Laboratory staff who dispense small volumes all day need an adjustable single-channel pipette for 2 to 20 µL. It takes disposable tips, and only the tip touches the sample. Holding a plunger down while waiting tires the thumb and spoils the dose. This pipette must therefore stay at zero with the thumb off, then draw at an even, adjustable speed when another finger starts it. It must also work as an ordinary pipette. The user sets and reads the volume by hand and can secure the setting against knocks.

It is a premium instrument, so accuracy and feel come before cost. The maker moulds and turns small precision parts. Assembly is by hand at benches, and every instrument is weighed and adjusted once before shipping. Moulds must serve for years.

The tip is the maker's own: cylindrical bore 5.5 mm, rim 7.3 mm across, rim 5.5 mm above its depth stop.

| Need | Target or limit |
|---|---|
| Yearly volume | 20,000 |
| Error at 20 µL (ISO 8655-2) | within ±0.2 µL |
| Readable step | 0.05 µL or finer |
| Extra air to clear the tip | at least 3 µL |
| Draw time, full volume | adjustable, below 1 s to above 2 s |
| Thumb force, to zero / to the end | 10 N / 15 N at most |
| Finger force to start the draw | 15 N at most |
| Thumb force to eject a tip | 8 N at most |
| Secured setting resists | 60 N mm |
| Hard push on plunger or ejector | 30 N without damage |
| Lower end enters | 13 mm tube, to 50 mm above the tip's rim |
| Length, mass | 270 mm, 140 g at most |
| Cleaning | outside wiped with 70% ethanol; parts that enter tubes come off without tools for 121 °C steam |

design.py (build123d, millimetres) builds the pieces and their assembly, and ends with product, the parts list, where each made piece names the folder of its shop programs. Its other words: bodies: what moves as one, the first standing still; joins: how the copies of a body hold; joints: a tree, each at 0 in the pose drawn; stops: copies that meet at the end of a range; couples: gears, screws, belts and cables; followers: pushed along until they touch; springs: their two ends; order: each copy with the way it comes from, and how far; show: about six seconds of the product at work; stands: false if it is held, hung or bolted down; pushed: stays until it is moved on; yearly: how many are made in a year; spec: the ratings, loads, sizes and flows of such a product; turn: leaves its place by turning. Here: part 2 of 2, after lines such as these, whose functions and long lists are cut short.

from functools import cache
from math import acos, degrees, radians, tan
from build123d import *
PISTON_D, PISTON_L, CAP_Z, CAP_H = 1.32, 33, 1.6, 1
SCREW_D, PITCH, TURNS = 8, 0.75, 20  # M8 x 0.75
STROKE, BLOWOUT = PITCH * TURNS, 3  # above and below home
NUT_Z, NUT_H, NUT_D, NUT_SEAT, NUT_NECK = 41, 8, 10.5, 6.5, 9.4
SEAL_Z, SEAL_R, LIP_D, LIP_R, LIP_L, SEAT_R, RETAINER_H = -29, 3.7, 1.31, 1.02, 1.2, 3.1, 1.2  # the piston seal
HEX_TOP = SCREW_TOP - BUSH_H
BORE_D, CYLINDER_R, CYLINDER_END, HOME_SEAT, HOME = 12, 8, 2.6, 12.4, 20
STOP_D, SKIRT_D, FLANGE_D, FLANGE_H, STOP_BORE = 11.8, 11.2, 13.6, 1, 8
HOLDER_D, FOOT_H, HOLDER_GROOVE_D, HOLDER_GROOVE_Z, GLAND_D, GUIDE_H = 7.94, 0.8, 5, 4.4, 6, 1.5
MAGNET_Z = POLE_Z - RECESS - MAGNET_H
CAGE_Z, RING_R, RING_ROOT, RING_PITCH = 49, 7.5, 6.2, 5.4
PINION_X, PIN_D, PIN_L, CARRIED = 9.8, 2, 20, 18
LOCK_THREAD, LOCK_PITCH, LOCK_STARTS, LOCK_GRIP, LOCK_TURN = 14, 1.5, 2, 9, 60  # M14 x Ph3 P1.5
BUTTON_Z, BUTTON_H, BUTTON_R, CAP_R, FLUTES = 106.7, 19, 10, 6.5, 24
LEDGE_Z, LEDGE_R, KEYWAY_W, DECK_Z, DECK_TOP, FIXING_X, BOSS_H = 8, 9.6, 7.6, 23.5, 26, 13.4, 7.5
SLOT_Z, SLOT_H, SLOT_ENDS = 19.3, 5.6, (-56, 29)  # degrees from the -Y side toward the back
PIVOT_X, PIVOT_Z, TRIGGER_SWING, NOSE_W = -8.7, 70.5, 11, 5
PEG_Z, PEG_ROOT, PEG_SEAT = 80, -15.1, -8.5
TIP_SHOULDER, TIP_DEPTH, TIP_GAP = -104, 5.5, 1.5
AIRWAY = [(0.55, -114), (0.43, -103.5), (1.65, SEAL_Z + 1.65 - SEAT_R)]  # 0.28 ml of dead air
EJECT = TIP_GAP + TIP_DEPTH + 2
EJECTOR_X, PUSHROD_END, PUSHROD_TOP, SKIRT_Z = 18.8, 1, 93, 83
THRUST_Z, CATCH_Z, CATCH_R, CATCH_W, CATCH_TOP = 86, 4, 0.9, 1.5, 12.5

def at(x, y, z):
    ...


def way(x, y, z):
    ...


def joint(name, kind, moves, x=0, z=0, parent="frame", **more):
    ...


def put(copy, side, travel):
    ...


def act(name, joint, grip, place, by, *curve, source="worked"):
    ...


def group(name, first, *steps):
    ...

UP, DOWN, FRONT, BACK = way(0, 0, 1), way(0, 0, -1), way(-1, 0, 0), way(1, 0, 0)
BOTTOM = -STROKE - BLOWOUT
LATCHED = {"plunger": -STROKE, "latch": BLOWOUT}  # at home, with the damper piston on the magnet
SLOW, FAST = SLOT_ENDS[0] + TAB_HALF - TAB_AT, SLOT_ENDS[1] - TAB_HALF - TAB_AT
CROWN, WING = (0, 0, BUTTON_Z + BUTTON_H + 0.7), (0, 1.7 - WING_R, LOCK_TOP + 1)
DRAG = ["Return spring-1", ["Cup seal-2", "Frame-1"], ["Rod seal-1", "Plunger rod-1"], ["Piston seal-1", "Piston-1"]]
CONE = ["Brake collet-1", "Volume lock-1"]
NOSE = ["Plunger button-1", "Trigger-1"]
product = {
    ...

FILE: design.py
    "bodies": {
        "frame": ["Handle-1"],  # nut and shaft come off for cleaning, as the arm does from its pushrod
        "lock": ["Volume lock-1"],
        "screw": ["Volume screw-1", "Calibration bush-1"],
        "release": ["Return spring-1"],
        "plunger": ["Plunger rod-1", "Plunger button-1", "Button washer-1", "Button nut-1", "Button cap-1", "Damper piston-1", "Cup seal-2"],
        "stop": ["Stop member-1", "Cup seal-1"],
        "holder": ["Magnet holder-1", "Magnet-1", "Guide bush-1", "Rod seal-1", "Holder seal-1"],
        "piston": ["Piston-1", "Piston cap-1"],
        "fine ring": ["Fine ring-1"], "units ring": ["Digit ring-1"], "tens ring": ["Digit ring-2"],
        "units pinion": ["Carry pinion-1"], "tens pinion": ["Carry pinion-2"],
        "trigger": ["Trigger-1"],
        "slider": ["Rate slider-1"],
        "ejector": ["Pushrod-1", "Ejector button-1", "E-clip-1", "Ejector arm-1", "Ejector collar-1", "Release clip-1"],
    },
    "joins": [
        ["Fixed nut-1", "Frame-1", "press"], ["Pinion pin-1", "Frame-1", "press"], ["Piston cap-1", "Piston-1", "overmould"], ["Magnet-1", "Magnet holder-1", "glue"],
        ["Damper piston-1", "Plunger rod-1", "press"], ["Window-1", "Handle-1", "press"],
        ["Button cap-1", "Plunger button-1", "snap"], ["Ejector button-1", "Pushrod-1", "press"], ["Ejector collar-1", "Ejector arm-1", "weld"],
        ["Release clip-1", "Ejector arm-1", "weld"], ["Release clip-1", "Pushrod-1", "snap"], ["Trigger-1", "Handle-1", "snap"],  # both welds are by laser, and the trigger swings once snapped in
        ["Calibration bush-1", "Volume screw-1", "glue"],  # a thread lock that never sets, so that the bush stays adjustable
    ],
    "joints": [
        joint("lock", "screw", "lock", z=80, pitch=LOCK_STARTS * LOCK_PITCH, range=[0, LOCK_TURN], holds_by=CONE),
        joint("volume", "screw", "screw", z=NUT_Z, pitch=PITCH, range=[-360 * TURNS, 360], after={"lock": LOCK_TURN}, holds_by=["Brake collet-1", "Volume screw-1"]),
        joint("release", "slide", "release", z=HEX_TOP, parent="screw", range=[0, 1.3]),  # the trigger's nose lifts the plunger off the magnet
        joint("plunger", "slide", "plunger", z=HEX_TOP, parent="release", range=[BOTTOM, 0]),  # shorter at lower settings; the magnet latches it at home until the trigger lifts it
        joint("piston", "slide", "piston", z=SEAL_Z, range=[BOTTOM, 0.8]),
        joint("blowout", "slide", "stop", z=HOME, range=[-BLOWOUT, 0]),
        joint("latch", "slide", "holder", z=MAGNET_Z, range=[0, BLOWOUT]),  # lifted by its magnet
        joint("fine", "hinge", "fine ring", z=CAGE_Z + 2),
        joint("units carry", "hinge", "units pinion", PINION_X, CAGE_Z + 4),
        joint("units", "hinge", "units ring", z=CAGE_Z + 8),
        joint("tens carry", "hinge", "tens pinion", PINION_X, CAGE_Z + 9),
        joint("tens", "hinge", "tens ring", z=CAGE_Z + 13),
        joint("trigger", "hinge", "trigger", PIVOT_X, PIVOT_Z, axis=way(0, 1, 0), range=[0, TRIGGER_SWING], after=LATCHED),
        joint("rate", "hinge", "slider", z=SLOT_Z, range=[SLOW, FAST], holds_by=["Valve seat-1", "Rate slider-1"]),
        joint("eject", "slide", "ejector", EJECTOR_X, DECK_TOP, range=[-EJECT, 0]),
    ],
    "stops": [{"joint": name, "at": value, "between": [f"{a}-1", f"{b}-1"]} for name, value, a, b in (
        ("lock", 0, "Volume lock", "Brake collet"), ("lock", LOCK_TURN, "Volume lock", "Trigger"),
        ("volume", 360, "Volume screw", "Volume lock"), ("volume", -360 * TURNS, "Volume screw", "Brake collet"),
        ("plunger", 0, "Plunger rod", "Calibration bush"), ("plunger", BOTTOM, "Damper piston", "Stop member"),
        ("latch", 0, "Magnet holder", "Handle"), ("latch", BLOWOUT, "Magnet holder", "Stop member"),
        ("trigger", 0, "Trigger", "Handle"), ("trigger", TRIGGER_SWING, "Trigger", "Frame"),
        ("rate", SLOW, "Rate slider", "Handle"), ("rate", FAST, "Rate slider", "Handle"),
        ("eject", 0, "E-clip", "Handle"), ("eject", -EJECT, "Ejector button", "Handle"))],
    "couples": [{"follows": "fine", "drive": "volume", "ratio": 1, "between": ["Fine ring-1", "Volume screw-1"]}],
    "followers": [
        {"joint": "release", "between": NOSE, "toward": -1},  # the magnet draws the button onto the nose
        {"joint": "piston", "between": ["Piston cap-1", "Plunger rod-1"], "toward": 1},
        {"joint": "blowout", "between": ["Stop member-1", "Damper piston-1"], "toward": 1},
        {"joint": "units carry", "between": ["Carry pinion-1", "Fine ring-1"], "pushed": True},
        {"joint": "units", "between": ["Digit ring-1", "Carry pinion-1"], "pushed": True},
        {"joint": "tens carry", "between": ["Carry pinion-2", "Digit ring-1"], "pushed": True},
        {"joint": "tens", "between": ["Digit ring-2", "Carry pinion-2"], "pushed": True},
    ],
    "springs": [
        {"copy": "Return spring-1", "from": ["frame", at(0, 0, SEAL_Z + RETAINER_H)], "to": ["piston", at(0, 0, CAP_Z - CAP_H)]},
        {"copy": "Blowout spring-1", "from": ["holder", at(0, 0, CYLINDER_END + FOOT_H)], "to": ["stop", at(0, 0, HOME_SEAT - FLANGE_H)]},
        {"copy": "Trigger spring-1", "from": ["trigger", at(PEG_ROOT, 0, PEG_Z)], "to": ["frame", at(PEG_SEAT, 0, PEG_Z)]},
        {"copy": "Ejector spring-1", "from": ["frame", at(EJECTOR_X, 0, DECK_TOP)], "to": ["ejector", at(EJECTOR_X, 0, THRUST_Z)]},
    ],
    "order": [
        group("plunger", "Plunger rod-1", put("Damper piston-1", DOWN, 45), put("Cup seal-2", DOWN, 45)),
        group("stop", "Stop member-1", put("Cup seal-1", UP, 10)),
        group("holder", "Magnet holder-1", put("Holder seal-1", UP, 12), put("Rod seal-1", UP, 12), put("Guide bush-1", UP, 10), put("Magnet-1", UP, 6)),
        group("cartridge", "Frame-1", put("Fixed nut-1", DOWN, 50), put("Fine ring-1", FRONT, 20), put("Digit ring-1", FRONT, 20), put("Digit ring-2", FRONT, 20),
              put("Carry pinion-1", BACK, 10), put("Carry pinion-2", BACK, 10), put("Pinion pin-1", UP, 45), put("Brake collet-1", UP, 25), put("Volume screw-1", UP, 50),
              put("Calibration bush-1", UP, 10), put("@plunger", DOWN, 120), put("@stop", DOWN, 25), put("Blowout spring-1", DOWN, 15), put("@holder", DOWN, 20),
              put("Valve seat-1", way(0, -1, 0), 5)),
        group("pushrod", "Pushrod-1", put("E-clip-1", way(0, -1, 0), 8)),
        group("piston", "Piston-1", put("Piston cap-1", UP, 10), put("Return spring-1", DOWN, 40)),  # the cap is moulded on
        group("seal", "Piston seal-1", put("Seal O-ring-1", DOWN, 5), put("Seal retainer-1", UP, 5)),
        group("shaft", "Shaft-1", put("@seal", UP, 25), put("@piston", UP, 30)),
        group("arm", "Ejector arm-1", put("Ejector collar-1", DOWN, 5), put("Release clip-1", FRONT, 10)),
        {"put": ["Handle-1"]},
        {"put": ["Rate slider-1"], "path": [way(0, 2.4, 0), way(0, 0, 95)]},
        {"put": ["Window-1"], "path": [way(3, 0, 0), way(0, 0, 60)]},
        put("@cartridge", UP, 105),
        put("Frame screw-1", DOWN, 45),
        put("Volume lock-1", UP, 50),
        put("Trigger spring-1", FRONT, 25),
        {"put": ["Trigger-1"], "turn": {"at": at(PIVOT_X, 0, PIVOT_Z), "axis": way(0, 1, 0), "angle": -20}, "path": [way(-1, 0, 2), way(-30, 0, 0)]},
        put("@pushrod", DOWN, 105),
        put("Ejector spring-1", UP, 75),
        put("Ejector button-1", UP, 20),
        put("@shaft", DOWN, 15),
        put("Coupling nut-1", DOWN, 120),
        put("@arm", DOWN, 35),
        put("Plunger button-1", UP, 15),  # cap, nut and button come off again for the tube key that sets the calibration bush
        put("Button washer-1", UP, 15),
        put("Button nut-1", UP, 15),
        put("Button cap-1", UP, 5),
    ],
    "show": [
        {"move": {"lock": LOCK_TURN}, "seconds": 0.4},
        {"move": {"volume": -360}, "seconds": 1},
        {"move": {"volume": 0}, "seconds": 0.8},
        {"move": {"lock": 0, "rate": -20}, "seconds": 0.4},
        {"move": {"plunger": BOTTOM}, "seconds": 0.9},
        {"move": LATCHED, "seconds": 0.4},
        {"move": {"trigger": TRIGGER_SWING}, "seconds": 0.4},
        {"move": {"plunger": 0, "latch": 0}, "seconds": 1},
        {"move": {"trigger": 0}, "seconds": 0.2},
        {"move": {"eject": -EJECT}, "seconds": 0.4},
        {"move": {"eject": 0}, "seconds": 0.4},
    ],
    "stands": False,
    "spec": {
        "size": [None, 241, None], "grams": 120,
        "wetted": ["Shaft-1"], "meets": ["water", "ethanol", "autoclave"], "range_c": [4, 40],  # only the tip touches the sample, and only shaft and arm are autoclaved
        "work": [{"drive": "plunger", "by": "finger", "out": "piston", "travel": -BOTTOM}, {"drive": "volume", "by": "finger", "out": "piston", "travel": STROKE}],
        "flows": [{"of": "air", "bar": 0.01, "in": at(0, 0, AIRWAY[0][1] + 1), "out": at(0, 0, CAP_Z - PISTON_L - 4), "bore": 0.8}],
        "loads": [{"joint": "plunger", "newtons": 30}, {"joint": "eject", "newtons": 30}, {"joint": "trigger", "newtons": 21}],
        "acts": [
            act("set speed", "rate", "Rate slider-1", (0.6, -11.9, SLOT_Z), [["Valve seat-1", "Rate slider-1"]], (0, 1.2), (-3, 0.9), (SLOW, 0.9)),
            act("unlock volume", "lock", "Volume lock-1", WING, [CONE], (0, 170), (15, 8), (LOCK_TURN, 4)),
            act("volume dial", "volume", "Plunger button-1", (0, -BUTTON_R, BUTTON_Z + BUTTON_H - 2.5), [["Brake collet-1", "Volume screw-1"], ["Cup seal-2", "Frame-1"]],
                (0, 16), (-20, 11), (-360 * 18, 13)),
            act("lock volume", "lock", "Volume lock-1", WING, [CONE], (LOCK_TURN, 4), (15, 10), (0, 250)),
            {"act": "tip on", "mate": "cylindrical tip 20", "from": 0, "to": TIP_DEPTH, "grip": "Handle-1", "at": at(0, -12.3, 45), "by": ["sealing ring of the tip"],
             "curve": [[0, 0], [1, 5], [5, 5], [TIP_DEPTH, 9]], "source": "tip patent"},  # from where the tip's rim passes the shoulder
            act("plunger first stop", "plunger", "Button cap-1", CROWN, DRAG, (0, 6.2), (-STROKE, 8.1)),
            act("plunger blow-out", "plunger", "Button cap-1", CROWN, [*DRAG, "Blowout spring-1", ["Cup seal-1", "Frame-1"], ["Holder seal-1", "Stop member-1"], "Magnet-1"],
                (-STROKE, 8.1), (-STROKE - 0.1, 12.6), (BOTTOM + 1.5, 12.8), (BOTTOM + 0.5, 10.9), (BOTTOM, -0.5)),
            act("press trigger to draw", "trigger", "Trigger-1", (-20.1, 0, 87), ["Trigger spring-1", NOSE, "Magnet-1", ["Magnet-1", "Damper piston-1"], *DRAG, "suction"],
                (0, 0.9), (4.6, 1.3), (4.7, 13), (5, 9), (5.5, 6.9), (7, 5.5), (TRIGGER_SWING, 5.5)),
            act("tip eject", "eject", "Ejector button-1", (EJECTOR_X, 0, 95.6), ["Ejector spring-1", "sealing ring of the tip"],
                (0, 1.3), (-TIP_GAP, 1.4), (-1.8, 5.7), (-6, 6), (-6.3, 1.8), (-EJECT, 2), source="tip patent, worked"),
        ],
    },
}
